Our customer is a rental firm that hires out light robot arms to labs, trade shows and small workshops. Their clients want to handle things made for people, so we need a robot hand: a left one, about human size, with four fingers and a thumb that can pinch and make a fist. Hired units get knocked about and come back needing quick repair, so a damaged finger must be replaceable on the bench with ordinary hand tools. Whatever the hand is holding has to stay held if the power drops.

Each finger should carry 1 kg at its pad and the thumb 1.5 kg, in any position. A fist should close within a second. Keep the palm under 90 mm wide and the hand under 240 mm from wrist face to longest fingertip. Everything that hangs on the arm, adapter included, should weigh 800 g. Use is indoors and dry. The arm gives 24 V, 48 W at most, and RS-485. It also has an input for a teach button, which we must put near the wrist. Its flange is ISO 9409-1-31.5-4-M5. The hand itself must end in the firm's usual 38 mm spigot with four radial M3 threads at 90 degrees, so that it can be swapped while the adapter stays on the arm.

We expect 1,000 a year and want parts and assembly under €1,800. The maker is a precision metalwork and moulding shop. It has three-axis mills only and does not cut gears, and assembly is by hand.

---

**A kilogram at the end of a straight finger**

The load that sizes a finger is 1 kg on the pad of the longest one, held straight out. That pad sits 74 mm from the knuckle and 42 mm from the middle joint. If one drive turns both joints at nearly equal rates, it feels both levers: 9.81 N × 116 mm, plus the finger's own weight, is about 1.15 N m. The thumb's 1.5 kg is 14.7 N, and it can push sideways as well as against the bend.

A motor in each joint is the obvious layout. A coreless motor small enough for a finger gives about 2.2 mN m, so the knuckle's would need over 300:1 before losses, inside a segment 15 mm wide, with every knock going through the gear teeth. Cords from the palm are lighter, but on a 6 mm lever at the knuckle they would carry some 120 N, and the rental firm would be re-tensioning them between hires. I choose bought linear servos with a lead screw, pushing rigid links. The screw locks itself, so a grip holds without power, and the shop cuts no gears.

Twelve joints could have twelve servos, but at 27 g each the extra six would add 162 g to a tight 800 g. Six will do: one per finger, and two for the thumb. The other joints follow through links.

The servo I specify gives 220 N, 260 N stalled, over 11 mm of stroke at 15 mm/s unloaded. On a crank of 8.0 mm, a bend of 85 degrees uses 10.8 mm. A crank of 8.5 mm would need 11.5 mm, which the servo lacks. With the finger straight the effective lever is 6.3 mm, so 1 kg asks 183 N of the rod.

**One finger, four times**

The first segment is a fork straddling a fixed knuckle bracket. A steel strut runs from a second pin on the bracket, through the hollow segment, to an offset pin on the tip's root. As the knuckle turns 85 degrees, the strut folds the tip by about 90. It works in compression, at about 200 N.

The cost aim decides the split here. Bracket, first segment, sleeve, tip root and strut are the same in all four fingers, and only the tip shells and caps differ in length. That makes 4,000 of each a year, enough to die-cast bracket and segment in A380 and to injection mould the root in stainless steel. The castings carry draft, and their working holes are reamed in jigs. I also leave out joint encoders, since each servo reports its own rod position and force.

Pivots are 3 mm hardened pins. At the knuckle they run in bronze bushes. An extension spring in each finger pulls 4 to 8 N and keeps the pins bearing on the same side as in a grip.

**Getting the thrust back out of the palm**

Four servos lie side by side in the palm, 12 mm wide each, under knuckles about 19 mm apart. Each pushes its crank with 220 N and pushes back on its tail by as much. Both reactions go into one deep frame of 6061 plate: the tail clevis bears on the end of its groove, and the bracket on a cast peg. The fanned fingers bring the servos closer at their tails, where ribs of about 3.5 mm remain. A moulded frame would be lighter to look at but would creep under these loads. At 1,000 a year I mill the frame from both sides, which three-axis machines can do. The PC-ABS shells, 2.2 mm thick on the palm and 1.8 mm on the back, carry none of that thrust.

**A thumb that swings and bends**

The thumb swings 75 degrees on an upright post, pushed by a servo lying across the lower palm. If the bending servo sat in the palm too, its rod would have to cross the swing axis and would change length with every swing. So it rides inside the thumb, and its lead crosses two joints, tied to the carrier with slack on both sides.

A forked 7075 spine carries the main pivots, and two nylon mouldings cover it. The spine's lower ears are only 2.05 mm thick, because the carrier fits between them and the links pass outside. I estimate 158 MPa there in a hard pinch with side load; smooth 7075 endures about as much, so the notch at the pressed pin's hole has to be worked out, and the ears thickened if it leaves no reserve. Then that needs a fatigue test. Links couple the middle and end joints to the bend.

Bending with 1.5 kg asks an estimated 174 N of its servo. Sideways, the open thumb's pad is 85.6 mm from the swing axis and the servo's shortest lever is 6.04 mm: 14.7 N × 85.6 / 6.04 = 208 N of its 220 N, before the thumb's own weight. That is the thinnest margin in the hand.

**Forty-eight watts for six servos**

Six servos at 1 A and 12 V would draw 72 W. The controller therefore lets three squeeze at 1 A while the others are held to 0.2 A: 3.6 A, or 43 W. A servo that has reached its force is switched off and holds on its screw. The price is that a fist tightens in two steps.

The main board lies behind the lower frame, with one port per servo. Power and RS-485 enter through a five-pin GX12 socket on the back of the wrist. A short outer cable joins it to an M8 socket on the adapter, and the wires continue through the hollow stub to the arm. The teach button sits on a boss of the adapter.

**Coming apart between hires**

The 38 mm spigot drops into an aluminium ring and is held by four radial M3 screws. Ring, adapter and stub stay on the arm. The stub carries the flange pattern, with a 40 mm pilot recess.

Fingers are pinned together on the bench with their servos, then set into the frame from the back. The thumb is built in the open before its covers go on. Palm shell, board, wrist and back shell follow. To change a finger, I reverse this down to the palm shell, leaving the board on the frame, unplug the finger's lead and undo three screws: two in the bracket, one in the clevis. The swing servo is harder to reach. Its tail pin must be driven on into a small bay left in the frame for that purpose.

**Against the brief**

- 1 kg per finger: to be tested. The weakest case is the straight middle finger, 220 N × 6.28 mm / 116 mm = 11.9 N before friction, against 9.81 N.
- 1.5 kg on the thumb: to be tested, with only about 5% in hand sideways, before friction and the thumb's own weight. Both have to be worked out first, and the swing lever made longer than its 8.1 mm; its servo has 1.2 mm of stroke left for that, nearly all at the extended end, so its tail pin must move outwards to suit.
- Fist within 1 s: to be tested. It is 10.8 mm / 15 mm/s = 0.72 s at unloaded speed, but the springs and the current limit will slow it.
- Grip held without power: to be tested on a sample servo. Its thrust and current need confirming too.
- Pinch: met, the thumb's tip reaches the index pad with that finger's knuckle bent 45 degrees.
- Palm width: met, 81 mm against 90. Length: met, 218 mm against 240.
- Mass: missed. I estimate about 850 g. Fingers, thumb, palm servos, frame, wrist base and shells make 517 g, and much of the rest is on the arm side, where I would look for savings first. Before release the stub must lose its 17.5 mm hollow neck and the four rings round it, about 43 g and 11 g, which leaves about 796 g, to be confirmed by weighing. The model still has the neck and the rings. Room inside the adapter for the wires and the heads of the flange screws then has to be worked out.
- 48 W: to be tested. 43 W at the servos leaves the converter only 10% for losses.
- Flange: met, four holes for M5 on a 31.5 mm circle. Spigot: met, 38 mm with four radial M3 at 90 degrees. RS-485 and teach button: met, both wired through the stub to the arm.
- Finger replaceable with hand tools: met, though about twenty screws come out on the way. The time is to be tested.
- €1,800: not costed; parts and assembly have to be priced before release. The shared finger parts, the cast and moulded pieces and the missing joint encoders serve it.

Two weaknesses remain. The thumb's swing has no spring against play, so I expect about 1 mm of sideways movement at its pad. That stays open: the carrier needs a spring, unless the rental firm, still to be asked, can work with the play. The joints are open, which suits dry rooms and nothing wetter.

design.py (build123d, millimetres) builds the pieces and their assembly, and ends with product, the parts list, where each made piece names the folder of its shop programs. Its other words: bodies: what moves as one, the first standing still; joins: how the copies of a body hold; joints: a tree, each at 0 in the pose drawn; loops: pins that close a linkage; springs: their two ends; order: each copy with the way it comes from, and how far; show: about six seconds of the product at work; stands: false if it is held, hung or bolted down; mounted: what a wall, door or bench holds; part_of: the larger machine; yearly: how many are made in a year; spec: the ratings, loads, sizes and flows of such a product; drives: what moves each axis; tools: tool points with their payload; harnesses: wires and cables with their ends, holds and runs, cut to length. Part 1 of 3:

FILE: design.py
"""Left five-finger linkage hand, six linear servos and twelve joints, on its arm adapter."""
import functools
import math
from bisect import bisect
from itertools import accumulate

from build123d import *


# The hand's own frame starts at the wrist face: z to the fingertips, x to the little finger, y to the back.
# A digit's pieces have z along the digit and y to its back, and bend about +x. Corners are (u, v) or (u, v, radius).
WRIST_FACE = 54
DRAFT, SHUT_OFF = 1, 3  # on a moulded face, and where a mould's halves shut on each other
PIVOT_D, PIN_D = 3, 2  # hardened, and greased as they go in
PLAY, PRESS, SLIP = 0.02, 0.02, 0.01  # a running hole over its pin, a pressed pin or bush over its hole, and a pivot pin under the holes of its fork
PIN_SEAT, POST_SEAT = PIN_D - PRESS, PIVOT_D - PRESS
SIDE_PLAY = 0.2  # on each side, between cast or moulded faces that move
LEAD_IN = 0.3
HEAD_SEAT_D, HEXAGON, HEXAGON_H = 4.3, 4, 1.3
BUSH_D, BUSH_L, COLLAR_D, COLLAR_T = 4, 2, 5, 0.3
RUBBER = 0.9

# Linear servo, from its tail pin
SERVO_SHUT, STROKE = 48, 11
MOTOR_RPM, MOTOR_TORQUES = 45000, (2.2, 2.6)  # running free; N mm while it grips, and at the driver's limit
SERVO_VOLTS, SERVO_RATIO, SCREW_LEAD, SERVO_EFFICIENCY = 12, 25, 0.5, 0.32
SERVO_AMPS = round(MOTOR_TORQUES[1] / 1000 * MOTOR_RPM / 60 * math.tau / SERVO_VOLTS, 1)  # the driver's limit, 1 A
SQUEEZING, CLOSING_AMPS = 3, 0.2  # how many servos the processor lets squeeze at once, and the limit of the others meanwhile
SERVO_PUSH, SERVO_STALL = (round(torque * SERVO_RATIO * SERVO_EFFICIENCY * math.tau / SCREW_LEAD, -1) for torque in MOTOR_TORQUES)  # 220 and 260 N
SERVO_SPEED = MOTOR_RPM / 60 / SERVO_RATIO * SCREW_LEAD
SERVO_W, SERVO_DEPTH, SERVO_BACK, SERVO_FROM, SERVO_TO = 12, 13, 4.2, 3.5, 37.5
EYE_W, EYE_R, EYE_SLOT = 3, 2.4, 3.2
ROD_D, ROD_L, ROD_END_L, ROD_STUD = 4, 20, 8, 3.5
LEAD, LEAD_PITCH = (-4.9, -1.5), 0.85

PINCHING, OPEN = 45, 6
FINGERS = {"index": (-28.9, 136.5, -2, "Tip", PINCHING), "middle": (-9.6, 137.1, 0, "Long tip", PINCHING),
           "ring": (9.6, 136.9, 3, "Tip", OPEN), "little": (28.9, 135.7, 6, "Short tip", OPEN)}
TIP_LENGTHS = {"Tip": 45.5, "Long tip": 49, "Short tip": 37}
KNUCKLE_RANGE = 85
MIDDLE_JOINT = (-2.4, 32)
CRANK, CRANK_GRIP = (6.3, -4.9), 12
SERVO_TAIL = (6.5, -53)
STRUT_ROOT, STRUT_TIP = (-3.4, -2.6), (2.7, -3.1)  # from the knuckle and from the middle joint
LINK_T, LINK_SLOT, HOOK_SLOT = 1.5, 2, 2.8
BRACKET_W, BRACKET_FACE, SLOT_FLOOR = 6.6, -5.5, -4.8
BRACKET_SEAT, BRACKET_HEEL, BRACKET_PEG, PEG_D = -7, -26.7, -18.25, 3.5  # its peg bears the servo's thrust
BRACKET_SCREWS, BRACKET_BACKS = (-12.5, -24), (2.4, -3.3)
BRACKET = [(BRACKET_SEAT, BRACKET_HEEL), (BRACKET_BACKS[1], BRACKET_HEEL, 0.5), (BRACKET_BACKS[1], -15, 1), (BRACKET_BACKS[0], -15, 0.5), (BRACKET_BACKS[0], -4.5, 3), (3.1, -1.5, 3),
           (3.1, 3.3, 3.1), (BRACKET_FACE, 3.3, 5), (BRACKET_FACE, -7.2, 1), (BRACKET_SEAT, -8.7)]
TONGUE_W, TONGUE_SLOT = 6.8, 2.2
SHANK_Y0, SHANK_Y1, SHANK_END = 1.8, 6.2, 13
TIP_ROOT = [(-3.1, -2.4, 3), (4.7, -6, 1.9), (4.7, 1, 3), (SHANK_Y1, 3.5, 2), (SHANK_Y1, SHANK_END, 1), (SHANK_Y0, SHANK_END, 1), (SHANK_Y0, 2.9, 1.6), (-3.1, 2.9, 2.8)]
SHORT_GRIP, LONG_GRIP, PIVOT_TAPPED, PIVOT_DRILLED = 11, 17.2, 4.8, 5.7
# Digit skins: z, half width, palm side, back, fullness
FIRST_ROWS = [(-9, 6.9, -8.5, 11, 5), (0, 7.1, -8.2, 9.8, 4), (8, 7.5, -7.3, 9.5, 2.9), (16, 7.5, -6.4, 9.1, 2.55), (24, 7.2, -5.2, 8.9, 2.7), (30, 6.8, -6.4, 8.1, 3.3), (37, 6.4, -7.5, 5.6, 3.8)]
FIRST_SIDE = [(-6.2, -5.4, 5.5), (7.2, -8.8, 2.6), (10.4, -0.5), (12, 20), (8.6, 30.5), (6, 34, 2), (0.6, 34.4, 1), (-1, 35.5, 2), (-5.9, 35.5, 3.4), (-5.9, 28), (-9, 20), (-9, 11), (-6.2, 4, 6)]
FIRST_BAND = [(-12, 8.6), (0.5, 8, 6), (5, -0.6, 3), (14, -0.6), (14, 2), (8, 4.8, 3), (4.6, 9.6, 5), (5.6, 20, 20), (7.6, 27.8, 1.5), (14, 29.6), (14, 31.4), (6, 31.2, 2), (2.5, 27, 4), (-12, 24.6)]
CAP_T = 1.3
FINGER_WIRE, FINGER_SPRING_D, FINGER_COILS, FINGER_FREE = 0.5, 3.6, 31.25, 22  # crossed loops; pulls 4 N in the open finger and 8 N in the fist
HOOK_SEAT, SPRING_WAY_IN = (PIN_D + FINGER_WIRE) / 2 + PLAY, {OPEN: 9.2, PINCHING: 7}  # it slides in over the bracket at this slope
HOOK_X, TAB_X, TAB_L, TAB_T, TAB_HOLES = 1.9, 1.08, 7.2, 0.5, (2.2, 1.2)  # one loop lies on the crank pin, the other in a tab on the strut's upper pin
CLEVIS_W, CLEVIS_H, CLEVIS_SCREW, CLEVIS_HEEL = 8, 7, -6.4, -9.5  # its heel bears the servo's thrust against the end of its groove
CLEVIS_HALF = [(CLEVIS_W / 2 - 1.5, CLEVIS_HEEL), (CLEVIS_W / 2, CLEVIS_HEEL + 1.5), (CLEVIS_W / 2, EYE_R), (2.05, EYE_R), (1.65, EYE_R - 0.6), (1.65, -3)]
CLEVIS = [*CLEVIS_HALF, *((-x, z) for x, z in CLEVIS_HALF[::-1])]
BRACKET_GROOVE, CLEVIS_GROOVE, CLEVIS_SEAT = BRACKET_W + 0.08, CLEVIS_W + 0.2, SERVO_TAIL[0] - CLEVIS_H / 2

# Thumb: the swing counts from straight out sideways, the lean from upright
SWING_AXIS = (-23, -12)
SWING, SWING_RANGE = 88, (16, 91)
LEAN, LEAN_RANGE = -40, (-56, -21)
MIDDLE_BEND, END_BEND = 31, 6
LEVER_R, LEVER_ANGLE, LEVER_Z, MOUTH_R = 8.1, -47.5, 62.5, 3.5
SWING_TAIL, TAIL_FORK = (29.3, -4.4), 8
LUG_R, LUG_T, YOKE_Z0, YOKE_Z1, YOKE_X, YOKE_W, YOKE_SEAT = 4, 4, 53.2, 70.8, -20.2, 8.6, 1
HUB_Z0, HUB_Z1, ARM_Z0, ARM_Z1, ARM_W = 57.55, 66.45, 58.5, 66.1, 6.6
THUMB_BASE, THUMB_TAIL = (13, 62.2), (21, 60.5)
TIE_HOLE, TIE_HOLE_D = (5.6, 61.2), 3  # for the tie that holds the lead on the carrier
THUMB_LONG, THUMB_MIDDLE = 56, 25
THUMB_CRANK, THUMB_COUPLER = (5.3, -3.2), (-5.4, 3.8)  # on the middle segment
END_ANCHOR, END_PIN = (-0.7, THUMB_LONG + 4.6), (-5.3, 0)  # on the spine and on the tip
HOUSING_HALF, HOUSING_WALL, HOUSING_ROUND, HOUSING_SEAT, SPACER_L = 9.2, 1.4, 5.5, 6.6, 9
HOUSING = [(-3, -7, 6), (15.6, -3.2, 6), (14.4, 42, 70), (8.4, 72, 6), (-14.4, 72, 6), (-14.8, 9.2, 6)]
HOUSING_SCREWS, HOUSING_WELL_D, HOUSING_BOSS_D = [(12.5, 1.5), (10.2, 47.4), (-11.2, 12.2), (-11.2, 47.6)], 3.7, (4.3, 4.8)
HOUSING_TOP = [(-20, 50.1), (-11, 50.8, 1), (-2.9, 52.7, 0.7), (-2.9, 63.2, 2.3), (1.5, 63.2, 2.3), (3.4, 56.9, 0.7), (9.8, 58), (9.3, 60.9), (20, 60.9), (20, 80), (-20, 80)]
CHEEK_RECESS = [(12, 80), (12, 43.8, 11.5), (-7.5, 43.8, 7), (-9.6, 49.9, 1), (-20, 49.9), (-20, 80)]
WELL_MOUTH = (-12.5, -7, 47.1, 53)  # the upper front screw's well opens into that recess, where its wall would not fill
CHEEK_IN, EAR_IN, EAR_OUT, REVEAL = 7.6, 6.2, 7.4, 0.2
LONG_LINK_T = 1.2
SPINE_W, SPINE_FORK, FORK_FLOORS, SPINE_REBATE = 11.4, ARM_W + 2 * COLLAR_T + 0.1, (7.5, 49.9), -8.7
SPINE = [(3.4, -3.4, 3.3), (3.4, 2.8, 3.3), (-2, 3.8, 3.1), (-3.5, 9, 10), (-3.5, 44.3, 3.2), (3, 48, 4), (3.1, 57.5, 3), (1.6, 62.8, 2.1), (-2.9, 62.8, 2.1), (-3.1, 50.5, 3.1), (-12.8, 50, 1.5),
         (-12.8, 45, 1.5), (-10, 41, 4), (-10, 19, 4), (-12.8, 15, 1.5), (-12.8, 10.5, 1.5), (-9.6, 1.8, 4), (-1.8, -3.4, 3.3)]
SPACER_SCREWS, SPINE_SCREWS = HOUSING_SCREWS[:2], HOUSING_SCREWS[2:]
CRANK_W, CRANK_FLOOR, CRANK_MOUTH = SPINE_FORK - 0.1, 2.9, -54
CRANK_SIDE = [(6.1, -6.6, 2.4), (8.8, -2.4, 2.4), (0.5, 2.6, 2.4), (-2.4, 2.6, 2.1), (-2.4, 6.8, 2.1), (-8.4, 6.8, 3), (-8.4, 2, 3)]
BASE_HEAD_D, BASE_SLOT = 4, 1
THUMB_WIRE, THUMB_SPRING_D, THUMB_COILS, THUMB_FREE = 0.6, 4.2, 20, 30  # presses 12 N on the open thumb and 17 N on the bent one
THUMB_SPRING, THUMB_SPRING_L, SPRING_BORE, SPRING_SEAT_D = (-6.6, -3), 20, 4.8, 5
SPRING_WIRE, SPRING_R, SPRING_PITCH, SPRING_TURNS, SPRING_PRELOAD = 0.4, 1.9, 0.43, 3, 34  # at the end joint, wound up 25 to 50 degrees
SPRING_FOOT, SPRING_TOE = (4.4, -6), (-3.8, TONGUE_SLOT - 0.2)  # on the middle segment's back wall and on the floor of the core's slot
MIDDLE_ROWS = [(-13, 9.5, -15, 11, 6), (0, 9.6, -14.5, 9.8, 5), (11, 9.3, -12.8, 9.9, 3.8), (21, 8.3, -9.9, 9.3, 3.3), (31, 7.5, -8.5, 8.5, 3.2)]
MIDDLE_SIDE = [(0.5, -12.2, 3), (8.2, -6, 8), (8.2, 0), (12, 0), (12, 22.2), (4.2, 22.2, 1.5), (3.9, 29, 3.8), (-3.9, 29, 3.8), (-4.1, 22.9, 1), (-15, 22.9), (-15, 11.5), (-10.4, 8, 2), (-8.8, 0.8, 4), (-5.6, -1.4), (-7, -3.3), (-5, -8.4, 6)]
MIDDLE_BAND = [(-16, 14), (-6.5, 9, 4), (0, 10.4, 4), (5, 7.6, 3), (9, 11, 2), (13, 11), (13, 19.4), (6.5, 20.4, 2), (0, 19.8, 5), (-6, 21.6, 3), (-16, 21.8)]
THUMB_CAP_ROWS = [(-3, 7.7, -7.4, 8.8, 3), (5, 7.6, -7.9, 7.4, 2.8), (12, 7.4, -8.5, 5.8, 2.6), (19, 7, -7.9, 4.5, 2.5)]
THUMB_TIP = 25.4
THUMB_CORE = [(-7.2, -1.7, 1.8), (3.3, -4, 3.2), (3.3, 6, 5), (1, 22, 2), (-4, 22, 2), (-4, 2, 1.1), (-7.2, 2, 1.8)]

# Palm and wrist skins: z, left, right, depth, fullness, ball of the thumb, heel, furrows between the knuckles
SEAM, PALM_TOP, FINGER_PITCH = 53, 127.5, 19.3
SEAM_FALL = 0.45  # draft of the end faces over 40 mm
SEAM_LINE = [(40, SEAM - SEAM_FALL), (0, SEAM), (-40, SEAM - SEAM_FALL)]
PALM_WALL, BACK_WALL = 2.2, 1.8
PALM_ROWS = [(50, -35.7, 34.4, 17, 3.3, 4, 1.4, 0), (62, -38.6, 36.4, 17, 3.4, 3.4, 2.6, 0), (72, -39.8, 37.6, 16.2, 3.4, 3.4, 2.8, 0), (82, -40.3, 38.4, 14.2, 3.6, 4.2, 0.9, 0),
             (94, -40.7, 39.1, 13.2, 3.9, 4.3, 1, 0), (108, -40.8, 39.8, 13.6, 4, 2, 0.8, 0), (121, -40.8, 40.2, 14, 4, 0.3, 0.2, 0), (130, -40.4, 39.8, 12.6, 4, 0, 0, 0)]
BACK_ROWS = [(50, -35.7, 34.4, 14.2, 3.5, 0, 0, 0), (62, -38.6, 36.4, 15.2, 3.8, 0, 0, 0), (72, -39.8, 37.6, 15.5, 4, 0, 0, 0), (82, -40.3, 38.4, 15.6, 4.2, 0, 0, 0),
             (94, -40.7, 39.1, 15.6, 4.3, 0, 0, 0), (108, -40.8, 39.8, 15.6, 4.3, 0, 0, 0), (121, -40.8, 40.2, 15.4, 4.3, 0, 0, 0.1), (128, -40.5, 39.9, 15, 4.3, 0, 0, 0.7),
             (132, -39.2, 38.4, 14.1, 4.8, 0, 0, 1.7), (135, -37.4, 36.6, 12.7, 5.5, 0, 0, 2.6), (138.5, -35, 34.4, 9.8, 6, 0, 0, 3.2)]
WRIST_FRONT = [(8, -26.8, 26.7, 26.8, 2, 0, 0, 0), (20, -26.9, 26.5, 26.9, 2, 0, 0, 0), (28, -25.4, 25.5, 23.8, 2.05, 0, 0, 0), (35, -24.6, 25.1, 20.8, 2.15, 0.3, 0, 0),
               (42, -27.4, 27, 18.8, 2.4, 1.6, 0, 0), (48, -33.4, 31.2, 17.5, 2.9, 3.3, 0.8, 0), (SEAM, -36.5, 34.9, 17, 3.3, 3.9, 1.8, 0), (55, -37, 35.5, 17, 3.3, 3.9, 2, 0)]
WRIST_BACK = [(26.7, 2), (26.5, 2), (24.4, 2.1), (21.4, 2.25), (17.6, 2.6), (15.4, 3.1), (14.5, 3.6), (14.5, 3.6)]
WRIST_WALL = 1.8
THROAT = [(0, 35), (20, 36), (30, 41), (40, 49), (50, 54), (130, 54), (140, 49), (150, 41), (160, 36), (220, 36), (240, 41), (260, 54), (300, 54), (320, 40), (340, 35), (360, 35)]  # its height all round
DISH, DISH_FLARE = (12.5, 13.9, 11), 32  # round the socket: half width, foot, corner radius
KNUCKLE_OPENING = [(-5, PALM_TOP), (1, PALM_TOP), (10.75, 129.8, 1), (11.15, 155), (-5, 155)]
PAD = [(-11.3, 55.3, 1), (33, 55.3, 1.5), (36.8, 76, 150), (39, 124.4, 1.5), (0, 127.4, 300), (-38.7, 124.4, 2), (-38.4, 104.5, 2), (-28.5, 92.5, 3), (-11.8, 92.5, 13)]
PAD_PROUD, PAD_SUNK = 0.6, 0.6
PAD_LEDGE = [(0, SEAM), (-11.5, SEAM), (-7.8, 82, 60), (-8.6, 130), (0, 130)]  # on the steep flank the pad's recess runs out on a flat land
SCOOP, SCOOP_FLOOR, SCOOP_DRAFT, SCOOP_WALL, SCOOP_FILLET = (-15, 87.5, 10), -5.2, 6, 1.5, 0.8
KEY_PINCH = [(-26.5, SCOOP[1]), (-37.5, 101)]  # the rim rises here, so that the swung-out thumb reaches the index finger
THUMB_WINDOW = (-31.5, 71.3)
SHELL_SCREWS, SHELL_SCREW_SEAT = [(-37.7, 120.5), (37.1, 120.5), (-36.8, 73), (35.1, 78)], 3
SHELL_PILOT_D, SHELL_PILOT_H, SHELL_CORED = 3.3, 1, (4.2, 5.2, 4.2, 5.2)
PALM_SCREWS, PALM_POSTS, PALM_BOSS_D = [(-18.9, 114), (-0.6, 114), (17.5, 114), (-1.6, 74), (14.4, 74)], [(-6, 54.6), (19, 54.6)], 6
INSERT_D, INSERT_L, INSERT_HOLE, INSERT_CORED = 3, 3, 2.65, (4.5, 4, 4, 6.5, 6.5)  # the knurl melts its way into the narrower hole

# Palm frame, by its levels in y
PANEL_FRONT, FRAME_FRONT, DECK, SCOOP_STEP, WEB_FRONT, WEB_BACK, BOARD_SEAT = -9.3, -8, -4.5, -3, 0.5, 4.7, 5.5
FRAME_FOOT, FRAME_TOP, FOOT_Y, FOOT_DOWEL_IN = 13.5, 128, -2, 6
FRAME = [(-17, FRAME_FOOT), (17, FRAME_FOOT), (17, 44, 5), (32.2, 55, 3), (32.2, 92, 5), (33.4, FRAME_TOP, 1), (-33.6, FRAME_TOP, 1), (-33.6, 118, 4), (-35.8, 114.5, 4),
         (-35.8, 81, 4), (-33, 76, 4), (-32, 55, 3), (-17, 44, 5)]
FRAME_WINDOW = [(-13, 23, 3.3), (13, 23, 3.3), (13, 39, 3.3), (-13, 39, 3.3)]
POCKET_W, POCKET_R, FOOT_SCREWS = SERVO_W + 0.8, 3.3, (-8.5, 8.5)
BAY_FOOT, BAY_TOP, YOKE_BAY_TOP = LEVER_Z - POCKET_W / 2, LEVER_Z + TAIL_FORK / 2 + EYE_SLOT, 73.6
BAY = [(-40, 45), (-20, 45), (-20, 50, 2), (-12, 50, POCKET_R), (-12, BAY_FOOT, 2), (24.5, BAY_FOOT, 2), (24.5, 45), (40, 45), (40, BAY_TOP), (-12, BAY_TOP, 0.5), (-12, YOKE_BAY_TOP, POCKET_R), (-40, YOKE_BAY_TOP)]
SCOOP_BAY = [(-40, LEVER_Z), (-12, LEVER_Z), (-12, 90.5, 12), (-26, 90.5, 2), (-40, 107.5)]
PIN_BAY_SIDE, PIN_BAY_TOP = SWING_TAIL[0] - POCKET_R, LEVER_Z + 1.5 * TAIL_FORK + 1  # to change the swing servo, its tail pin is driven on into this bay
PIN_BAY = [(PIN_BAY_SIDE, LEVER_Z), (40, LEVER_Z), (40, PIN_BAY_TOP), (PIN_BAY_SIDE, PIN_BAY_TOP, POCKET_R)]
PANEL = [(-31.7, LEVER_Z), (29.8, LEVER_Z), (29.8, 100, 5), (31, FRAME_TOP, 3.3), (-31.7, FRAME_TOP, 3.3)]
OPEN_SIDES = {"index": (-1, -23.5), "little": (1, SERVO_TAIL[1])}  # the outer pockets are open to the edge from here up
BOARD = [(-16, 34, 1), (16, 34, 1), (16, 42, 1), (30, 57, 1), (30, 66, 1), (-33.5, 66, 1), (-33.5, 58.5, 1), (-16, 42, 1)]
BOARD_T, BOARD_SCREWS = 1.2, [(-6.2, 62.5), (26.5, 62.5), (-13.5, 45), (13.5, 45)]
SERVO_PORTS = {"index": -27.6, "middle": -14.5, "ring": 3, "little": 17.5, "thumb": -10.8, "swing": 10.8}

# Wrist and adapter. The spigot is the hand's standard face: 38 mm with four radial M3.
SPIGOT_D, SPIGOT_H, SPIGOT_BORE, SPIGOT_FLOOR = 38, 10, 26, 8
FLANGE_D, FLANGE_FLAT = 49.4, 20
COVER_SCREW_R, COVER_SEAT, COVER_SCREWS, COVER_CORED = 21.8, 12, (50, 130, 270), (19, 19, 14.5)
SOCKET_Z, SOCKET_SEAT, NUT_SEAT, SOCKET_D = 22, 22.7, 20.15, 12  # GX12: M12 x 1 in a 12 mm panel hole
RING_D, RING_STEP, RING_FOOT, RADIAL_Z, RADIAL_SEAT = 53.4, 2.4, -2.4, 6.2, 23
ADAPTER_D, ADAPTER_BORE, ADAPTER_FOOT = 56.5, 40, -24
TIE_R, TIE_SEAT = 22.9, 6.6
RING_WELL_D = 6  # round the M3 heads; the collar keeps 0.8 of wall beside a tie screw
POD_ANGLE, POD_FACE, POD_W, POD_TOP, POD_FOOT, BUTTON_Z = -112, 35, 16, -7.5, -22.5, -15
POD_CORNERS, POD_PLINTH = 8.4, 28.6
PORT_Z, PORT_FACE, ELBOW_X, ELBOW_TOP = -17, 28.3, -52.5, -2
SOCKET_TAIL, PORT_TAIL, BUTTON_TAIL, PLUG_ELBOW, PLUG_NECK = 6.5, 12, 19, 16.6, 14
BOOT_R, BOOT_ANGLE, BOOT_HEADING = 29, 54, 80
STUB_D, NECK_D, NECK_TOP = 57.4, 53, -22.5
BAND_H, LIGHT_RING_H, TRIM_H = 6.2, 3.6, 2
NECK_FOOT = ADAPTER_FOOT - 2 * BAND_H - LIGHT_RING_H - TRIM_H - 0.15  # the tie screws clamp the neck, not the rings
ARM_PCD, ARM_PILOT, PILOT_DEPTH = 31.5, 40, 3  # tool side of ISO 9409-1-31.5-4-M5, whose screws and dowel belong to the arm
STUB_BORE, CABLE_BORE, STUB_FLOOR = 40.4, 21, 14


# Plane geometry

def turned(p, angle, about=(0, 0)):
    """The point p of a link that is turned by angle and has its pivot at about."""
    c, s = math.cos(math.radians(angle)), math.sin(math.radians(angle))
    return about[0] + p[0] * c - p[1] * s, about[1] + p[0] * s + p[1] * c


def heading(p, q):
    return math.degrees(math.atan2(q[1] - p[1], q[0] - p[0]))


def knee(p, a, q, b):
    """Where a link of length a from p meets one of length b from q, left of the way from p to q."""
    d = math.dist(p, q)
    return turned((a, 0), heading(p, q) + math.degrees(math.acos((a * a + d * d - b * b) / (2 * a * d))), p)


def side(x=0.0):
    """The sketch plane of (y, z) at x."""
    return Plane.YZ.offset(x)


def front(y=0.0):
    """The sketch plane of (x, z) at y; it faces the palm side."""
    return Plane.XZ.offset(-y)


def level(z=0.0):
    return Plane.XY.offset(z)


def oblong(u0, u1, v0, v1, r=0):
    return [(u0, v0, r), (u1, v0, r), (u1, v1, r), (u0, v1, r)]


def profile(plane, corners):
    """A sketch of straight lines with rounded corners."""
    if sum(a[0] * b[1] - a[1] * b[0] for a, b in zip(corners, [*corners[1:], corners[0]])) < 0:
        corners = corners[::-1]
    points, bends, edges = [Vector(*c[:2]) for c in corners], [], []
    for k, (p, corner) in enumerate(zip(points, corners)):
        r = corner[2] if len(corner) > 2 else 0
        a, b = (points[k - 1] - p).normalized(), (points[(k + 1) % len(points)] - p).normalized()
        half = math.acos(a.dot(b)) / 2
        bends.append((p + a * (r / math.tan(half)), p + (a + b).normalized() * (r / math.sin(half) - r), p + b * (r / math.tan(half))) if r else (p,))
    for bend, following in zip(bends, bends[1:] + bends[:1]):
        if len(bend) > 1:
            edges.append(Edge.make_three_point_arc(*bend))
        if (following[0] - bend[-1]).length > 1e-6:
            edges.append(Edge.make_line(bend[-1], following[0]))
    return plane * Face(Wire(edges))


def disc(plane, centre, d):
    return plane * Face(Wire.make_circle(d / 2, Plane((*centre, 0))))


def prism(sketch, length, taper=0):
    way = sketch.normal_at() * length
    return Solid.extrude_taper(sketch, way, taper) if taper else Solid.extrude(sketch, way)


def rod(d, start, way, length):
    return Solid.make_cylinder(d / 2, length, Plane(start, z_dir=way))


def lead_in(d, mouth, way):
    """The countersink of a hole."""
    return Solid.make_cone(d / 2 + LEAD_IN, d / 2 - LEAD_IN, 2 * LEAD_IN, Plane(mouth, z_dir=way))


def cross_hole(centre, d, *mouths):
    """A hole along x, countersunk in the faces at the given x."""
    hole = rod(d, (-20, *centre), (1, 0, 0), 40)
    return hole.fuse(*(lead_in(d, (x, *centre), (-x, 0, 0)) for x in mouths)) if mouths else hole


def round_places(r, angles):
    return [turned((r, 0), a) for a in angles]


def head_seats(centre, grip, sense):
    """The pocket that keeps a pivot pin's hexagon from turning, and on the other side the seat of its screw."""
    corners = [turned(((HEXAGON + 0.08) / math.sqrt(3), 0), a, centre) for a in range(30, 390, 60)]
    pocket = prism(profile(side(grip / 2), corners), 6, -DRAFT)
    return [pocket if sense > 0 else pocket.mirror(Plane.YZ), rod(HEAD_SEAT_D, (-sense * grip / 2, *centre), (-sense, 0, 0), 6)]


def tunnel(rows):
    """A tapering passage along z through rows of z, half width, y0, y1, corner radius."""
    return Solid.make_loft([profile(level(z), oblong(-w, w, y0, y1, r)).outer_wire() for z, w, y0, y1, r in rows], ruled=True)


def drafted(corners, half):
    """A side outline that narrows from the middle plane to both sides."""
    one = prism(profile(side(), corners), half, DRAFT)
    return one.fuse(one.mirror(Plane.YZ))


def widening(corners, half):
    """A side outline that widens from the middle plane to both sides: what a mould takes away."""
    one = prism(profile(side(), corners), half, -DRAFT)
    return one.fuse(one.mirror(Plane.YZ))


# Skins

def between(rows, z):
    """The row at z, on curves that pass through the given rows and never overshoot them."""
    rates = [[(v - u) / (b[0] - a[0]) for u, v in zip(a, b)] for a, b in zip(rows, rows[1:])]
    slopes = [rates[0], *([2 * p * q / (p + q) if p * q > 0 else 0 for p, q in zip(a, b)] for a, b in zip(rates, rates[1:])), rates[-1]]
    k = min(max(bisect([r[0] for r in rows], z) - 1, 0), len(rows) - 2)
    h = rows[k + 1][0] - rows[k][0]
    t = (z - rows[k][0]) / h
    return [(1 + 2 * t) * (1 - t) ** 2 * a + t * (1 - t) ** 2 * h * p + t * t * (3 - 2 * t) * b + t * t * (t - 1) * h * q
            for a, b, p, q in zip(rows[k], rows[k + 1], slopes[k], slopes[k + 1])]


def steps(z0, z1, count):
    return [z0 + (z1 - z0) * k / (count - 1) for k in range(count)]


def arch(x0, x1, rise, fullness, count):
    """Evenly spaced points of half a superellipse from x1 over to x0; its flanks lean in for draft."""
    lean = 1.5 * math.tan(math.radians(DRAFT)) * rise
    turns = [(math.cos(t), abs(math.sin(t)) ** (2 / fullness) if 0 < k < 400 else 0) for k, t in enumerate(steps(0, math.pi, 401))]
    fine = [((x0 + x1) / 2 + ((x1 - x0) / 2 - lean * s) * math.copysign(abs(c) ** (2 / fullness), c), rise * s) for c, s in turns]
    run = [0, *accumulate(math.dist(a, b) for a, b in zip(fine, fine[1:]))]
    spots = [(min(bisect(run, s) - 1, 399), s) for s in steps(0, run[-1], count + 1)]
    return [tuple(u + (v - u) * (s - run[i]) / (run[i + 1] - run[i]) for u, v in zip(fine[i], fine[i + 1])) for i, s in spots]


def closed(points, start):
    points = points[start:] + points[:start]
    return Wire([Edge.make_spline([Vector(*p) for p in points], periodic=True, parameters=list(range(len(points) + 1)))])


def digit_skin(rows, under=0.0, tip=None):
    """The smooth body of a finger segment, or what lies a given depth under it; with tip it ends there in a dome."""
    rows = [between(rows, z) for z in steps(rows[0][0], rows[-1][0], round((rows[-1][0] - rows[0][0]) / 2.5) if tip else 9)]
    rows = [(z, w - under, y0 + under, y1 - under, n) for z, w, y0, y1, n in rows]
    if tip:
        (z, w, y0, y1, n), last = rows[-1], rows[-2]
        for a in map(math.radians, (22, 42, 58, 71, 80, 86)):
            rise = (tip - under - z) * math.sin(a)
            across, y, half = (now + (now - was) * rise / (z - last[0]) for now, was in ((w, last[1]), ((y0 + y1) / 2, (last[2] + last[3]) / 2), ((y1 - y0) / 2, (last[3] - last[2]) / 2)))
            f = math.cos(a) ** 0.72
            rows.append((z + rise, across * f, y - half * f, y + half * f, 2 + (n - 2) * f))
    wires = []
    for z, w, y0, y1, n in rows:
        half = arch(-w, w, (y1 - y0) / 2, n, 10)[:-1]
        wires.append(closed([(s * x, (y0 + y1) / 2 + s * y, z) for s in (1, -1) for x, y in half], 14))
    return Solid.make_loft(wires)


def hand_points(row, way, count):
    """Half a section of the palm or wrist, on the back (way 1) or the palm side (-1), from right to left."""
    z, x0, x1, depth, fullness, ball, heel, furrow = row
    swell = lambda x: (ball * math.exp(-((x + 20) / 15) ** 2) + heel * math.exp(-((x - 23) / 8) ** 2)
                       - furrow * math.cos(math.pi * min(abs(x) / FINGER_PITCH, 1.5)) ** 2)
    return [(x, way * y * (1 + swell(x) / depth), z) for x, y in arch(x0, x1, depth, fullness, count)]


def inset(rows, z, under):
    """The row at z, moved in square to the skin."""
    row, ahead = between(rows, z), between(rows, z + 0.1)
    return [row[0], *(row[i] + s * under * math.hypot(1, (ahead[i] - row[i]) / 0.1) for i, s in ((1, 1), (2, -1), (3, -1))), *row[4:]]


@functools.cache
def shell_skin(way, under=0.0):
    """The back (way 1) or palm (-1) half of the hand, reaching a little past the side seam."""
    rows = BACK_ROWS if way > 0 else PALM_ROWS
    heights = [*steps(rows[0][0] - under / 4, 114, 9), 120, 124.5, *((128, 131, 133.5, 136) if way > 0 else ()), rows[-1][0] + under / 4]
    wires = []
    for z in heights:
        points, past = hand_points(inset(rows, z, under), way, 28), 3 + under / 4
        ends = [(p[0] + s * past / 30, -way * past, z) for p, s in ((points[0], 1), (points[-1], -1))]
        curve = Edge.make_spline([Vector(*p) for p in (ends[0], *points, ends[1])], parameters=list(range(len(points) + 2)))
        wires.append(Wire([curve, Edge.make_line(ends[1], ends[0])]))
    return Solid.make_loft(wires)


def wrist_section(z, under=0.0):
    backs = [(*row[:3], *back, 0, 0, 0) for row, back in zip(WRIST_FRONT, WRIST_BACK)]
    return hand_points(inset(backs, z, under), 1, 18)[:-1] + hand_points(inset(WRIST_FRONT, z, under), -1, 18)[:0:-1]


@functools.cache
def wrist_skin():
    return Solid.make_loft([closed(wrist_section(z), 14) for z in steps(WRIST_FRONT[0][0], WRIST_FRONT[-1][0], 14)])


def wrist_radius(z, angle):
    """From the hand's axis to the inside of the wrist cover's wall."""
    spots = [(heading((0, 0), p), math.hypot(*p[:2])) for p in wrist_section(min(max(z, SPIGOT_H), SEAM), WRIST_WALL)]
    r = between(sorted((a + turn, r) for a, r in spots for turn in (0, 360)), angle)[1]
    return max(r, FLANGE_D / 2 + 0.15) if z < SOCKET_Z - 3 else r


@functools.cache
def wrist_rings():
    """Sections of the cover's hollow from its saddle-shaped throat down, and from there up; each is wider than the one before."""
    def ray(angle, end, count, beyond, draft):
        z = between(THROAT, angle)[1]
        spots = [(wrist_radius(z, angle) - 0.2, z)]
        for z in (*steps(z, end, count)[1:], beyond):
            spots.append((max(wrist_radius(z, angle), spots[-1][0] + abs(z - spots[-1][1]) * math.tan(math.radians(draft))), z))
        return [(*turned((r, 0), angle), z) for r, z in spots]
    return [[closed(list(ring), 14) for ring in zip(*(ray(angle, *run) for angle in range(0, 360, 10)))] for run in ((FRAME_FOOT, 8, 0, DRAFT), (SEAM + 3, 5, 66, 4.5))]


def wrist_recess(more=0.0):
    """The dish round the socket, which runs out into the waist, or its back."""
    half, foot, r = DISH
    floor = profile(front(SOCKET_SEAT), [(-half - more, 60), (-half - more, foot - more, r + more), (half + more, foot - more, r + more), (half + more, 60)])
    dish = prism(-floor, 10, -DISH_FLARE)
    return dish.fillet(1.5 + more, dish.faces().sort_by(Axis.Y)[0].edges())


# Fingers

STRUT_L = math.dist(STRUT_ROOT, turned(STRUT_TIP, 0, MIDDLE_JOINT))


def finger_linkage(bend):
    """The strut's upper pin as the first segment sees it, and the bend of the middle joint."""
    pin = knee(MIDDLE_JOINT, math.hypot(*STRUT_TIP), turned(STRUT_ROOT, -bend), STRUT_L)
    return pin, heading(MIDDLE_JOINT, pin) - heading((0, 0), STRUT_TIP)


def finger_servo_length(bend):
    return math.dist(SERVO_TAIL, turned(CRANK, bend))


def first_pockets():
    """The fork and the passage of strut and spring from the knuckle end, and the fork at the middle joint."""
    w = BRACKET_W / 2 + COLLAR_T + 0.05
    fork = tunnel([(-20, w + 0.27, -14, 14, 0.5), (-2, w + 0.09, -13, 13, 0.5)])
    pocket = tunnel([(-2, w + 0.09, -13, 7.9, 0.5), (6.4, w, -12.5, 7.2, 0.5)])
    passage = tunnel([(6.4, w - 0.03, -4.8, 7, 1.5), (26.6, 3.25, -2.2, 5.2, 1.5)])
    return fork.fuse(pocket, passage), tunnel([(26.6, TONGUE_W / 2 + SIDE_PLAY, -12, 4.1, 0.5), (46, TONGUE_W / 2 + SIDE_PLAY + 0.25, -13, 4.7, 0.5)])


@functools.cache
def sleeve_zone():
    return widening(FIRST_BAND, 10).cut(digit_skin(FIRST_ROWS, RUBBER))


def first_outside():
    with BuildPart() as part:
        add(digit_skin(FIRST_ROWS))
        add(drafted(FIRST_SIDE, 9), mode=Mode.INTERSECT)
        add(sleeve_zone(), mode=Mode.SUBTRACT)
        add(head_seats((0, 0), SHORT_GRIP, -1) + head_seats(MIDDLE_JOINT, SHORT_GRIP, -1), mode=Mode.SUBTRACT)
        add(rod(PIN_D + 1, (CRANK_GRIP / 2, *CRANK), (1, 0, 0), 3), mode=Mode.SUBTRACT)
        # The lead-ins of its pin holes are cast, and centre the drills.
        add([lead_in(PIN_SEAT, (CRANK_GRIP / 2, *CRANK), (-1, 0, 0)), *(lead_in(PIVOT_D, (-SHORT_GRIP / 2, *p), (1, 0, 0)) for p in ((0, 0), MIDDLE_JOINT))], mode=Mode.SUBTRACT)
        # The strut's upper pin goes in through this window.
        a, b = (finger_linkage(bend)[0] for bend in (OPEN, PINCHING))
        with BuildSketch(side(1)):
            with Locations(((a[0] + b[0]) / 2, (a[1] + b[1]) / 2)):
                SlotCenterToCenter(math.dist(a, b), PIN_D + 0.3, rotation=heading(a, b))
        extrude(amount=9, mode=Mode.SUBTRACT)
    return part.part


def make_first_segment():
    with BuildPart() as part:
        add(first_outside())
        add(first_pockets(), mode=Mode.SUBTRACT)
        add([cross_hole((0, 0), PIVOT_D), cross_hole(MIDDLE_JOINT, PIVOT_D), cross_hole(CRANK, PIN_SEAT)], mode=Mode.SUBTRACT)
    return part.part


def make_finger_sleeve():
    with BuildPart() as part:
        add(digit_skin(FIRST_ROWS))
        add(sleeve_zone(), mode=Mode.INTERSECT)
    return part.part


def tip_skin(length, under=0.0):
    rows = [(1, 6.5, -3.6, 9.4, 3.4), (8, 6.2, -2.7, 9.3, 3), (length - 22, 5.8, -1.1, 8.7, 2.7), (length - 13, 5.8, -2.7, 7.2, 2.6), (length - 5, 5.2, -2.6, 5.2, 2.5)]
    return digit_skin(rows, under, length)


@functools.cache
def cap_zone(length):
    edge = length - (15 if length < 40 else 17.5)
    return widening([(-8, 7.6), (3.2, 8.4, 3), (4.2, edge - 3.5, 2), (6.5, edge, 2), (14, edge + 0.5), (14, 60), (-8, 60)], 9).cut(tip_skin(length, CAP_T))


def tip_socket(length):
    w = TONGUE_W / 2
    socket = tunnel([(-10, w + 0.33, SHANK_Y0 - 0.33, SHANK_Y1 + 0.33, 0), (SHANK_END, w + 0.1, SHANK_Y0 - 0.1, SHANK_Y1 + 0.1, 0)])
    return socket.fuse(tunnel([(SHANK_END, 2.8, SHANK_Y0 + 0.1, SHANK_Y1 - 0.4, 0.8), (length - 10, 1.8, SHANK_Y0 + 0.35, 3.7, 0.6)]))


def tip_outside(length):
    with BuildPart() as part:
        add(tip_skin(length))
        add(widening([(-8, -3), (14, -3), (14, 2.7), (4, 2.7, 1), (2.2, 4.3, 1), (-8, 4.2)], 9), mode=Mode.SUBTRACT)
        add(cap_zone(length), mode=Mode.SUBTRACT)
    return part.part


def make_tip_shell(length=TIP_LENGTHS["Tip"]):
    with BuildPart() as part:
        add(tip_outside(length))
        add(tip_socket(length), mode=Mode.SUBTRACT)
    return part.part


def make_tip_cap(length=TIP_LENGTHS["Tip"]):
    with BuildPart() as part:
        add(tip_skin(length))
        add(cap_zone(length), mode=Mode.INTERSECT)
    return part.part


def make_long_tip_shell():
    return make_tip_shell(TIP_LENGTHS["Long tip"])


def make_long_tip_cap():
    return make_tip_cap(TIP_LENGTHS["Long tip"])


def make_short_tip_shell():
    return make_tip_shell(TIP_LENGTHS["Short tip"])


def make_short_tip_cap():
    return make_tip_cap(TIP_LENGTHS["Short tip"])


def link_slot(floor, way, width=LINK_SLOT):
    """The slot for a link, from its floor out along z."""
    rows = [(floor, width / 2, -12, 12, 0), (floor + way * 24, width / 2 + 0.3, -13, 13, 0)]
    return tunnel(rows[::way])


def slotted_tongue(corners, pin, slot):
    with BuildPart() as part:
        add(drafted(corners, TONGUE_W / 2))
        add(link_slot(TONGUE_SLOT, -1, slot), mode=Mode.SUBTRACT)
        add([cross_hole((0, 0), PIVOT_D + PLAY, TONGUE_W / 2, -TONGUE_W / 2), cross_hole(pin, PIN_SEAT, TONGUE_W / 2)], mode=Mode.SUBTRACT)
    return part.part


def make_tip_root():
    return slotted_tongue(TIP_ROOT, STRUT_TIP, HOOK_SLOT)


def bracket_blank():
    """Drafted all round but for its flat seat."""
    with BuildPart() as part:
        add(drafted([(y - 0.1 * (y == BRACKET_SEAT), *rest) for y, *rest in BRACKET], BRACKET_W / 2))
        extrude(profile(front(BRACKET_SEAT), oblong(-5, 5, -30, 10)), 1, mode=Mode.SUBTRACT)
        extrude(disc(front(BRACKET_SEAT), (0, BRACKET_PEG), PEG_D - 0.08), 2)
        chamfer(part.faces().sort_by(Axis.Y)[0].edges(), LEAD_IN)
    return part.part


def make_knuckle_bracket():
    with BuildPart() as part:
        add(bracket_blank())
        add(link_slot(SLOT_FLOOR, 1), mode=Mode.SUBTRACT)
        add([cross_hole((0, 0), BUSH_D, BRACKET_W / 2, -BRACKET_W / 2), cross_hole(STRUT_ROOT, PIN_SEAT, BRACKET_W / 2)], mode=Mode.SUBTRACT)
        add([rod(2.5, (0, BRACKET_SEAT, z), (0, 1, 0), 11) for z in BRACKET_SCREWS], mode=Mode.SUBTRACT)
    return part.part


def flat_link(length, thickness, waist, eyes):
    """A bar along z with an eye (outside, hole) at each end."""
    with BuildPart() as part:
        with BuildSketch(Plane.YZ) as outline:
            Rectangle(waist, length, align=(Align.CENTER, Align.MIN))
            for z, (outside, _) in zip((0, length), eyes):
                with Locations((0, z)):
                    Circle(outside / 2)
            fillet([v for v in outline.vertices() if abs(abs(v.X) - waist / 2) < 1e-4], 2)
        extrude(amount=thickness / 2, both=True)
        add([cross_hole((0, z), hole) for z, (_, hole) in zip((0, length), eyes)], mode=Mode.SUBTRACT)
    return part.part


def make_strut():
    return flat_link(STRUT_L, LINK_T, 1.8, [(3.8, PIN_D + PLAY)] * 2)


def make_spring_tab():
    return flat_link(TAB_L, TAB_T, 1.6, [(d + 1.6, d) for d in TAB_HOLES])


def hook_places(bend):
    """The crank pin in a finger spring's one loop and the crown of its other, as the first segment sees them."""
    pin = finger_linkage(bend)[0]
    return Vector(HOOK_X, *CRANK), Vector(TAB_X, *turned((TAB_L + (TAB_HOLES[1] - FINGER_WIRE) / 2 - 2 * PLAY, 0), heading(pin, CRANK), pin))


def finger_spring_length(bend):
    """Over its loops, on the middle of the wire."""
    start, end = hook_places(bend)
    return (end - start).length + HOOK_SEAT


def make_finger_spring(bend=OPEN):
    """It straightens the tip, and so loads every pin from there to the servo the way a grip does."""
    length, r = finger_spring_length(bend), (FINGER_SPRING_D - FINGER_WIRE) / 2
    coil = 2 * r + FINGER_WIRE / 2
    with BuildPart() as part:
        extrude(disc(level(coil), (0, 0), FINGER_SPRING_D), length - 2 * coil)
        extrude(disc(level(coil), (0, 0), FINGER_SPRING_D - 2 * FINGER_WIRE), length - 2 * coil, mode=Mode.SUBTRACT)
        for end in (Plane.XZ, Plane((0, 0, length), x_dir=(0, 1, 0), z_dir=(-1, 0, 0))):
            with BuildLine(end) as hook:
                Line((r, coil + 0.2), (r, r))
                CenterArc((0, r), r, 0, -225)
            sweep(disc(Plane(hook.wire() @ 0, z_dir=hook.wire() % 0), (0, 0), FINGER_WIRE - PLAY), hook.wire())
    return part.part


def make_stretched_finger_spring():
    return make_finger_spring(PINCHING)


def make_tail_clevis():
    with BuildPart() as part:
        extrude(profile(front(), CLEVIS), CLEVIS_H / 2, both=True)
        extrude(disc(front(), (0, CLEVIS_SCREW), 2.7), CLEVIS_H, both=True, mode=Mode.SUBTRACT)
        add(cross_hole((0, 0), PIN_SEAT, CLEVIS_W / 2), mode=Mode.SUBTRACT)
    return part.part


def rod_end_blank():
    r = ROD_D / 2
    with BuildPart() as part:
        add(drafted([(-r, -ROD_END_L), (r, -ROD_END_L), (r, r, r), (-r, r, r)], EYE_W / 2))
        chamfer([edge for face in part.faces().filter_by(Axis.X) for edge in face.edges().sort_by(Axis.Z)[1:]], LEAD_IN)
    return part.part


def make_rod_end():
    with BuildPart() as part:
        add(rod_end_blank())
        add([cross_hole((0, 0), PIN_D + PLAY, EYE_W / 2), rod(2, (0, 0, -ROD_END_L - 1), (0, 0, 1), 5.3), rod(1.6, (0, 0, -ROD_END_L), (0, 0, 1), 5.2)], mode=Mode.SUBTRACT)
    return part.part


def make_bush():
    """Pressed home to its collar, which is the joint's thrust face."""
    r, bore = (BUSH_D + PRESS) / 2, (PIVOT_D + PLAY) / 2
    with BuildPart() as part:
        revolve(profile(front(), [(bore, 0), (bore + LEAD_IN, -COLLAR_T), (COLLAR_D / 2, -COLLAR_T), (COLLAR_D / 2, 0), (r, 0), (r, BUSH_L - LEAD_IN), (r - 0.15, BUSH_L), (bore, BUSH_L)]), Axis.Z)
    return part.part


CROSS = [turned(p, a) for a in (0, 90, 180, 270) for p in ((1.1, -0.25), (1.1, 0.25), (0.25, 0.25))]


def make_pivot_pin(length=SHORT_GRIP):
    """Its head lies in a pocket of one cheek; a screw seats on its tapped end and keeps it in the fork."""
    with BuildPart() as part:
        Cylinder((PIVOT_D - SLIP) / 2, length)
        chamfer(part.edges().sort_by(Axis.Z)[0], LEAD_IN)
        with BuildSketch(level(length / 2)):
            RegularPolygon(HEXAGON / 2, 6, major_radius=False)
        extrude(amount=HEXAGON_H)
        extrude(profile(level(length / 2 + HEXAGON_H), CROSS), -HEXAGON_H / 2, mode=Mode.SUBTRACT)
        add([rod(d, (0, 0, -length / 2), (0, 0, 1), depth) for d, depth in ((2, PIVOT_TAPPED), (1.6, PIVOT_DRILLED))], mode=Mode.SUBTRACT)
    return part.part


def make_long_pivot_pin():
    return make_pivot_pin(LONG_GRIP)


# Thumb

LEVER = turned((LEVER_R, 0), LEVER_ANGLE)
TAIL_FROM_BASE = (THUMB_TAIL[0] - THUMB_BASE[0], THUMB_TAIL[1] - THUMB_BASE[1])
THUMB_KNUCKLE = turned((0, THUMB_LONG), LEAN, THUMB_BASE)
THUMB_END = turned((0, THUMB_MIDDLE), LEAN + MIDDLE_BEND, THUMB_KNUCKLE)
CRANK_AT, COUPLER_AT = (turned(p, LEAN + MIDDLE_BEND, THUMB_KNUCKLE) for p in (THUMB_CRANK, THUMB_COUPLER))
ANCHOR_AT, END_PIN_AT = turned(END_ANCHOR, LEAN, THUMB_BASE), turned(END_PIN, LEAN + MIDDLE_BEND + END_BEND, THUMB_END)
LONG_LINK_L, END_LINK_L = math.dist(THUMB_TAIL, COUPLER_AT), math.dist(ANCHOR_AT, END_PIN_AT)
MIDDLE_PIVOTS = (((0, 0), LONG_GRIP), (THUMB_COUPLER, LONG_GRIP), ((0, THUMB_MIDDLE), SHORT_GRIP))
YOKE_SCREWS = (YOKE_Z0 + LUG_T / 2, YOKE_Z1 - LUG_T / 2)
SPRING_SEAT = turned((THUMB_SPRING[0] + 0.3, THUMB_SPRING[1]), LEAN, THUMB_BASE)


def swing_servo_length(swing):
    return math.dist(SWING_TAIL, turned(LEVER, swing + 90, SWING_AXIS))


def thumb_servo_length(lean):
    joint = turned((0, THUMB_LONG), lean, THUMB_BASE)
    coupler = knee(THUMB_TAIL, LONG_LINK_L, joint, math.hypot(*THUMB_COUPLER))
    return math.dist(THUMB_TAIL, turned(THUMB_CRANK, heading(joint, coupler) - heading((0, 0), THUMB_COUPLER), joint))


def make_thumb_yoke():
    x, y = SWING_AXIS
    with BuildPart() as part:
        outline = [(YOKE_X - YOKE_W / 2, YOKE_SEAT), (YOKE_X - YOKE_W / 2, -1.5, 3.5), (x - LUG_R - 0.9, y - LUG_R, 3.8), (x + LUG_R - 0.9, y - LUG_R, 3.8), (YOKE_X + YOKE_W / 2, -1.5, 3.5), (YOKE_X + YOKE_W / 2, YOKE_SEAT)]
        extrude(profile(level(YOKE_Z0), outline), YOKE_Z1 - YOKE_Z0)
        extrude(profile(side(x), oblong(-20, -1.1, YOKE_Z0 + LUG_T, YOKE_Z1 - LUG_T)), 10, both=True, mode=Mode.SUBTRACT)
        extrude(disc(level(YOKE_Z0), SWING_AXIS, POST_SEAT), YOKE_Z1 - YOKE_Z0, mode=Mode.SUBTRACT)
        add(lead_in(POST_SEAT, (x, y, YOKE_Z0), (0, 0, 1)), mode=Mode.SUBTRACT)
        add([rod(d, (YOKE_X, YOKE_SEAT, z), (0, -1, 0), depth) for z in YOKE_SCREWS for d, depth in ((2.5, 6), (2.05, 7))], mode=Mode.SUBTRACT)
    return part.part

def make_thumb_carrier():
    (y, z), (tail_y, tail_z) = THUMB_BASE, THUMB_TAIL
    with BuildPart() as part:
        arm, lever = ARM_W / 2, [(*turned((u, v), LEVER_ANGLE), r) for u, v, r in ((LEVER_R + EYE_R, -EYE_R + 0.2, 2.3), (LEVER_R + EYE_R, EYE_R, 2.3))]
        plan = [(arm, tail_y + 4), (-arm, tail_y + 4), (-arm, -1.5, 3.2), *lever, (arm, 0, 3.2)]
        extrude(profile(level(ARM_Z0), plan), ARM_Z1 - ARM_Z0)
        nose = [(1, 70), (1, z + 5), (y + 1.6, z + 3.3, 3), (tail_y + EYE_R, tail_z + 2, 2.2), (tail_y + EYE_R, tail_z - 2, 2), (y, tail_z - 2), (y, 50), (30, 50), (30, 70)]
        extrude(profile(side(), nose), ARM_W, both=True, mode=Mode.SUBTRACT)
        extrude(disc(level(HUB_Z0), (0, 0), ARM_W - 0.6), HUB_Z1 - HUB_Z0)
        extrude(profile(level(HUB_Z0), oblong(-EYE_SLOT / 2, EYE_SLOT / 2, tail_y - 4.6, 30, 1.5)), 10, mode=Mode.SUBTRACT)
        with BuildSketch(level(LEVER_Z)):
            SlotArc(Edge.make_three_point_arc(*(turned((MOUTH_R + 11, 0), LEVER_ANGLE - a) for a in (0, 27, 55))), 22)
        extrude(amount=EYE_SLOT / 2, both=True, mode=Mode.SUBTRACT)
        for centre, d in (((0, 0), BUSH_D), (LEVER, PIN_SEAT)):
            extrude(disc(level(HUB_Z0), centre, d), 10, mode=Mode.SUBTRACT)
        add([lead_in(BUSH_D, (0, 0, HUB_Z0), (0, 0, 1)), lead_in(BUSH_D, (0, 0, HUB_Z1), (0, 0, -1)), lead_in(PIN_SEAT, (*LEVER, ARM_Z1), (0, 0, -1))], mode=Mode.SUBTRACT)
        add([cross_hole(THUMB_BASE, BUSH_D, arm, -arm), cross_hole(THUMB_TAIL, PIN_SEAT, arm), cross_hole(TIE_HOLE, TIE_HOLE_D)], mode=Mode.SUBTRACT)
        add(rod(SPRING_SEAT_D, (0, *SPRING_SEAT), (0, *turned((0, 1), LEAN)), 10), mode=Mode.SUBTRACT)
    return part.part


def make_thumb_spine():
    """The thumb's first link, forked at both ends; the housing only covers it."""
    half, (y, z) = SPINE_W / 2, THUMB_SPRING
    with BuildPart() as part:
        extrude(profile(side(), SPINE), half, both=True)
        for floor, end in zip(FORK_FLOORS, (-10, 70)):
            extrude(profile(side(), oblong(-20, 20, floor, end)), SPINE_FORK / 2, both=True, mode=Mode.SUBTRACT)
        for s in (1, -1):
            extrude(profile(side(s * SPACER_L / 2), oblong(-20, SPINE_REBATE, 0, THUMB_LONG)), s * half, mode=Mode.SUBTRACT)
        add([cross_hole((0, 0), POST_SEAT, -half), cross_hole((0, THUMB_LONG), BUSH_D, half, -half), cross_hole(END_ANCHOR, PIN_SEAT, half)], mode=Mode.SUBTRACT)
        add([*(cross_hole(p, 1.6) for p in SPINE_SCREWS), rod(SPRING_BORE, (0, y, z), (0, 0, 1), THUMB_SPRING_L)], mode=Mode.SUBTRACT)
    return part.part


def make_base_pin():
    """Pressed through both ears of the spine up to its slotted head."""
    with BuildPart() as part:
        Cylinder(PIVOT_D / 2, SPINE_W)
        chamfer(part.edges().sort_by(Axis.Z)[0], LEAD_IN)
        extrude(disc(level(SPINE_W / 2), (0, 0), BASE_HEAD_D), HOUSING_HALF - SPINE_W / 2)
        extrude(profile(level(HOUSING_HALF), oblong(-3, 3, -BASE_SLOT / 2, BASE_SLOT / 2)), -BASE_SLOT, mode=Mode.SUBTRACT)
    return part.part


def make_thumb_spring():
    """It opens the thumb against its servo, and so takes up the play of the linkage."""
    with BuildPart() as part:
        extrude(disc(level(), (0, 0), THUMB_SPRING_D), THUMB_SPRING_L)
        Hole(THUMB_SPRING_D / 2 - THUMB_WIRE)
    return part.part


def spring_legs():
    """Where the wire runs onto the end joint's coil and off it, as angles, and the tip of the leg that the thumb's tip carries."""
    toe = turned(SPRING_TOE, END_BEND)
    on, off = (heading((0, 0), p) + s * math.degrees(math.acos(SPRING_R / math.hypot(*p))) for p, s in ((SPRING_FOOT, 1), (toe, -1)))
    return on, off + 360 * SPRING_TURNS, toe


def make_end_spring():
    on, off, toe = spring_legs()
    half, r = SPRING_PITCH * (off - on) / 720, SPRING_WIRE / 2
    with BuildPart() as part:
        revolve(profile(level(), oblong(-half - r - 0.01, half + r + 0.01, SPRING_R - r - 0.01, SPRING_R + r + 0.01)), Axis.X)
        for x, tip, angle in ((-half, SPRING_FOOT, on), (half, toe, off)):
            leg = Vector(0, *turned((SPRING_R, 0), angle)) - Vector(0, *tip)
            add(rod(SPRING_WIRE, (x, *tip), leg, leg.length))
    return part.part


def housing_body(under=0.0):
    """Half the thumb housing, on +x, or what lies a given depth under its skin."""
    outline = profile(side(-1 - under), HOUSING)
    body = prism(Face(outline.outer_wire().offset_2d(-under)) if under else outline, HOUSING_HALF + 1, DRAFT)
    return body.fillet(HOUSING_ROUND - under, body.faces().sort_by(Axis.X)[-1].edges())


def housing_room(under=HOUSING_WALL):
    """The hollow for servo and links; it is shallower under the cheeks of the middle segment."""
    return housing_body(under).cut(prism(profile(side(EAR_OUT - (EAR_OUT - EAR_IN) * under / HOUSING_WALL), oblong(-22, 22, 44 - under, 82)), 5))


def housing_openings():
    """For the carrier with the lead, and for the long link."""
    return [prism(profile(side(EAR_IN), [(7.3, -1.1), (-9, 9.2), (-16, 9.2), (-16, -3), (7.3, -12)]), -EAR_IN - 3, -SHUT_OFF),
            prism(profile(side(EAR_IN - 0.5), [(0.6, 41), (-2.55, 56), (-12, 56), (-9, 50, 1), (-6, 41)]), HOUSING_HALF - HOUSING_WALL - EAR_IN + 0.5)]


def housing_top():
    """What is open above the walls and round the ear."""
    return prism(profile(side(-2), HOUSING_TOP), 13, -SHUT_OFF)


def housing_cheek():
    """The outside of a housing half, with the shadow line along its seam."""
    with BuildPart() as part:
        add(housing_body())
        add(prism(profile(side(-2), oblong(-30, 30, -20, 90)), 2 + REVEAL).cut(housing_body(2 * REVEAL)), mode=Mode.SUBTRACT)
        for corners in (CHEEK_RECESS, oblong(*WELL_MOUTH)):
            extrude(profile(side(EAR_OUT), corners), 3, mode=Mode.SUBTRACT)
    return part.part


@functools.cache
def make_outer_thumb_housing():
    with BuildPart() as part:
        add(housing_cheek())
        add(housing_room().cut(*[Solid.make_cone(*(d / 2 for d in HOUSING_BOSS_D), 5, Plane((SPACER_L / 2, *p), z_dir=(1, 0, 0))) for p in HOUSING_SCREWS]), mode=Mode.SUBTRACT)
        add(housing_openings(), mode=Mode.SUBTRACT)
        add(housing_top(), mode=Mode.SUBTRACT)
        # The long link's eye and the end of the servo's tail pin sweep this groove.
        for width, depth in ((4.4, 0.25), (PIN_D + 0.8, 0.8)):
            with BuildSketch(side()):
                SlotArc(Edge.make_three_point_arc(*(turned(TAIL_FROM_BASE, -lean) for lean in steps(*LEAN_RANGE, 3))), width)
            extrude(amount=EAR_OUT + depth, mode=Mode.SUBTRACT)
        for y, z in HOUSING_SCREWS:
            add([rod(HOUSING_WELL_D, (HOUSING_SEAT, y, z), (1, 0, 0), 4), rod(1.8, (SPACER_L / 2, y, z), (1, 0, 0), 4)], mode=Mode.SUBTRACT)
        split(bisect_by=Plane.YZ)
        add(cross_hole((0, THUMB_LONG), PIVOT_D + 0.3), mode=Mode.SUBTRACT)
    return part.part


def make_inner_thumb_housing():
    with BuildPart() as part:
        add(make_outer_thumb_housing().mirror(Plane.YZ))
        add(cross_hole((0, 0), HEAD_SEAT_D), mode=Mode.SUBTRACT)
    return part.part


def make_long_link():
    return flat_link(LONG_LINK_L, LONG_LINK_T, 2.8, [(4, PIN_D + PLAY), (6, BUSH_D)])


def make_end_link():
    return flat_link(END_LINK_L, LINK_T, 2.2, [(3.8, PIN_D + PLAY)] * 2)


def make_thumb_crank():
    """Forked for the rod end; both pins of the middle segment pass through it."""
    half = CRANK_W / 2
    with BuildPart() as part:
        extrude(profile(side(), CRANK_SIDE), half, both=True)
        extrude(profile(side(), [turned(p, CRANK_MOUTH) for p in oblong(CRANK_FLOOR, 20, -20, 20)]), EYE_SLOT / 2, both=True, mode=Mode.SUBTRACT)
        add([cross_hole((0, 0), PIVOT_D, half), cross_hole(THUMB_COUPLER, BUSH_D, half, -half), cross_hole(THUMB_CRANK, PIN_SEAT, half)], mode=Mode.SUBTRACT)
    return part.part


TRUNNION_SHOULDER, TRUNNION_END = (CRANK_W / 2 + 0.05 - x for x in (EAR_IN, CHEEK_IN))


def make_trunnion():
    """Pressed into the crank up to its collar; a long link runs on its other end."""
    r, journal, bore = (BUSH_D + PRESS) / 2, (BUSH_D - PLAY) / 2, (PIVOT_D + PLAY) / 2
    with BuildPart() as part:
        revolve(profile(front(), [(bore, TRUNNION_END + LEAD_IN), (bore + LEAD_IN, TRUNNION_END), (journal, TRUNNION_END), (journal, TRUNNION_SHOULDER), (COLLAR_D / 2, TRUNNION_SHOULDER),
                                  (COLLAR_D / 2, 0), (r, 0), (r, BUSH_L - LEAD_IN), (r - 0.15, BUSH_L), (bore, BUSH_L)]), Axis.Z)
    return part.part


@functools.cache
def thumb_pad_zone():
    return widening(MIDDLE_BAND, 12).cut(digit_skin(MIDDLE_ROWS, RUBBER))


def middle_pocket():
    fork = tunnel([(-24, CHEEK_IN + 0.3, -22, 15, 0.5), (0.5, CHEEK_IN + 0.08, -21, 14, 0.5)])
    hood = tunnel([(0.5, CHEEK_IN + 0.05, -20.5, 8.3, 2.3), (8.2, CHEEK_IN - 0.05, -20, 7, 2.3)])
    throat = tunnel([(8.2, 5.6, -9.2, 6.4, 2.5), (18, 5, -7.8, 5.8, 2.5)])
    return fork.fuse(hood, throat, tunnel([(18, TONGUE_W / 2 + SIDE_PLAY + 0.14, -7.7, 4.6, 0.5), (32, TONGUE_W / 2 + SIDE_PLAY, -7.5, 4.4, 0.5)]))


def middle_outside():
    with BuildPart() as part:
        add(digit_skin(MIDDLE_ROWS))
        add(drafted(MIDDLE_SIDE, 11), mode=Mode.INTERSECT)
        add(thumb_pad_zone(), mode=Mode.SUBTRACT)
        add([seat for centre, grip in MIDDLE_PIVOTS for seat in head_seats(centre, grip, 1)], mode=Mode.SUBTRACT)
    return part.part
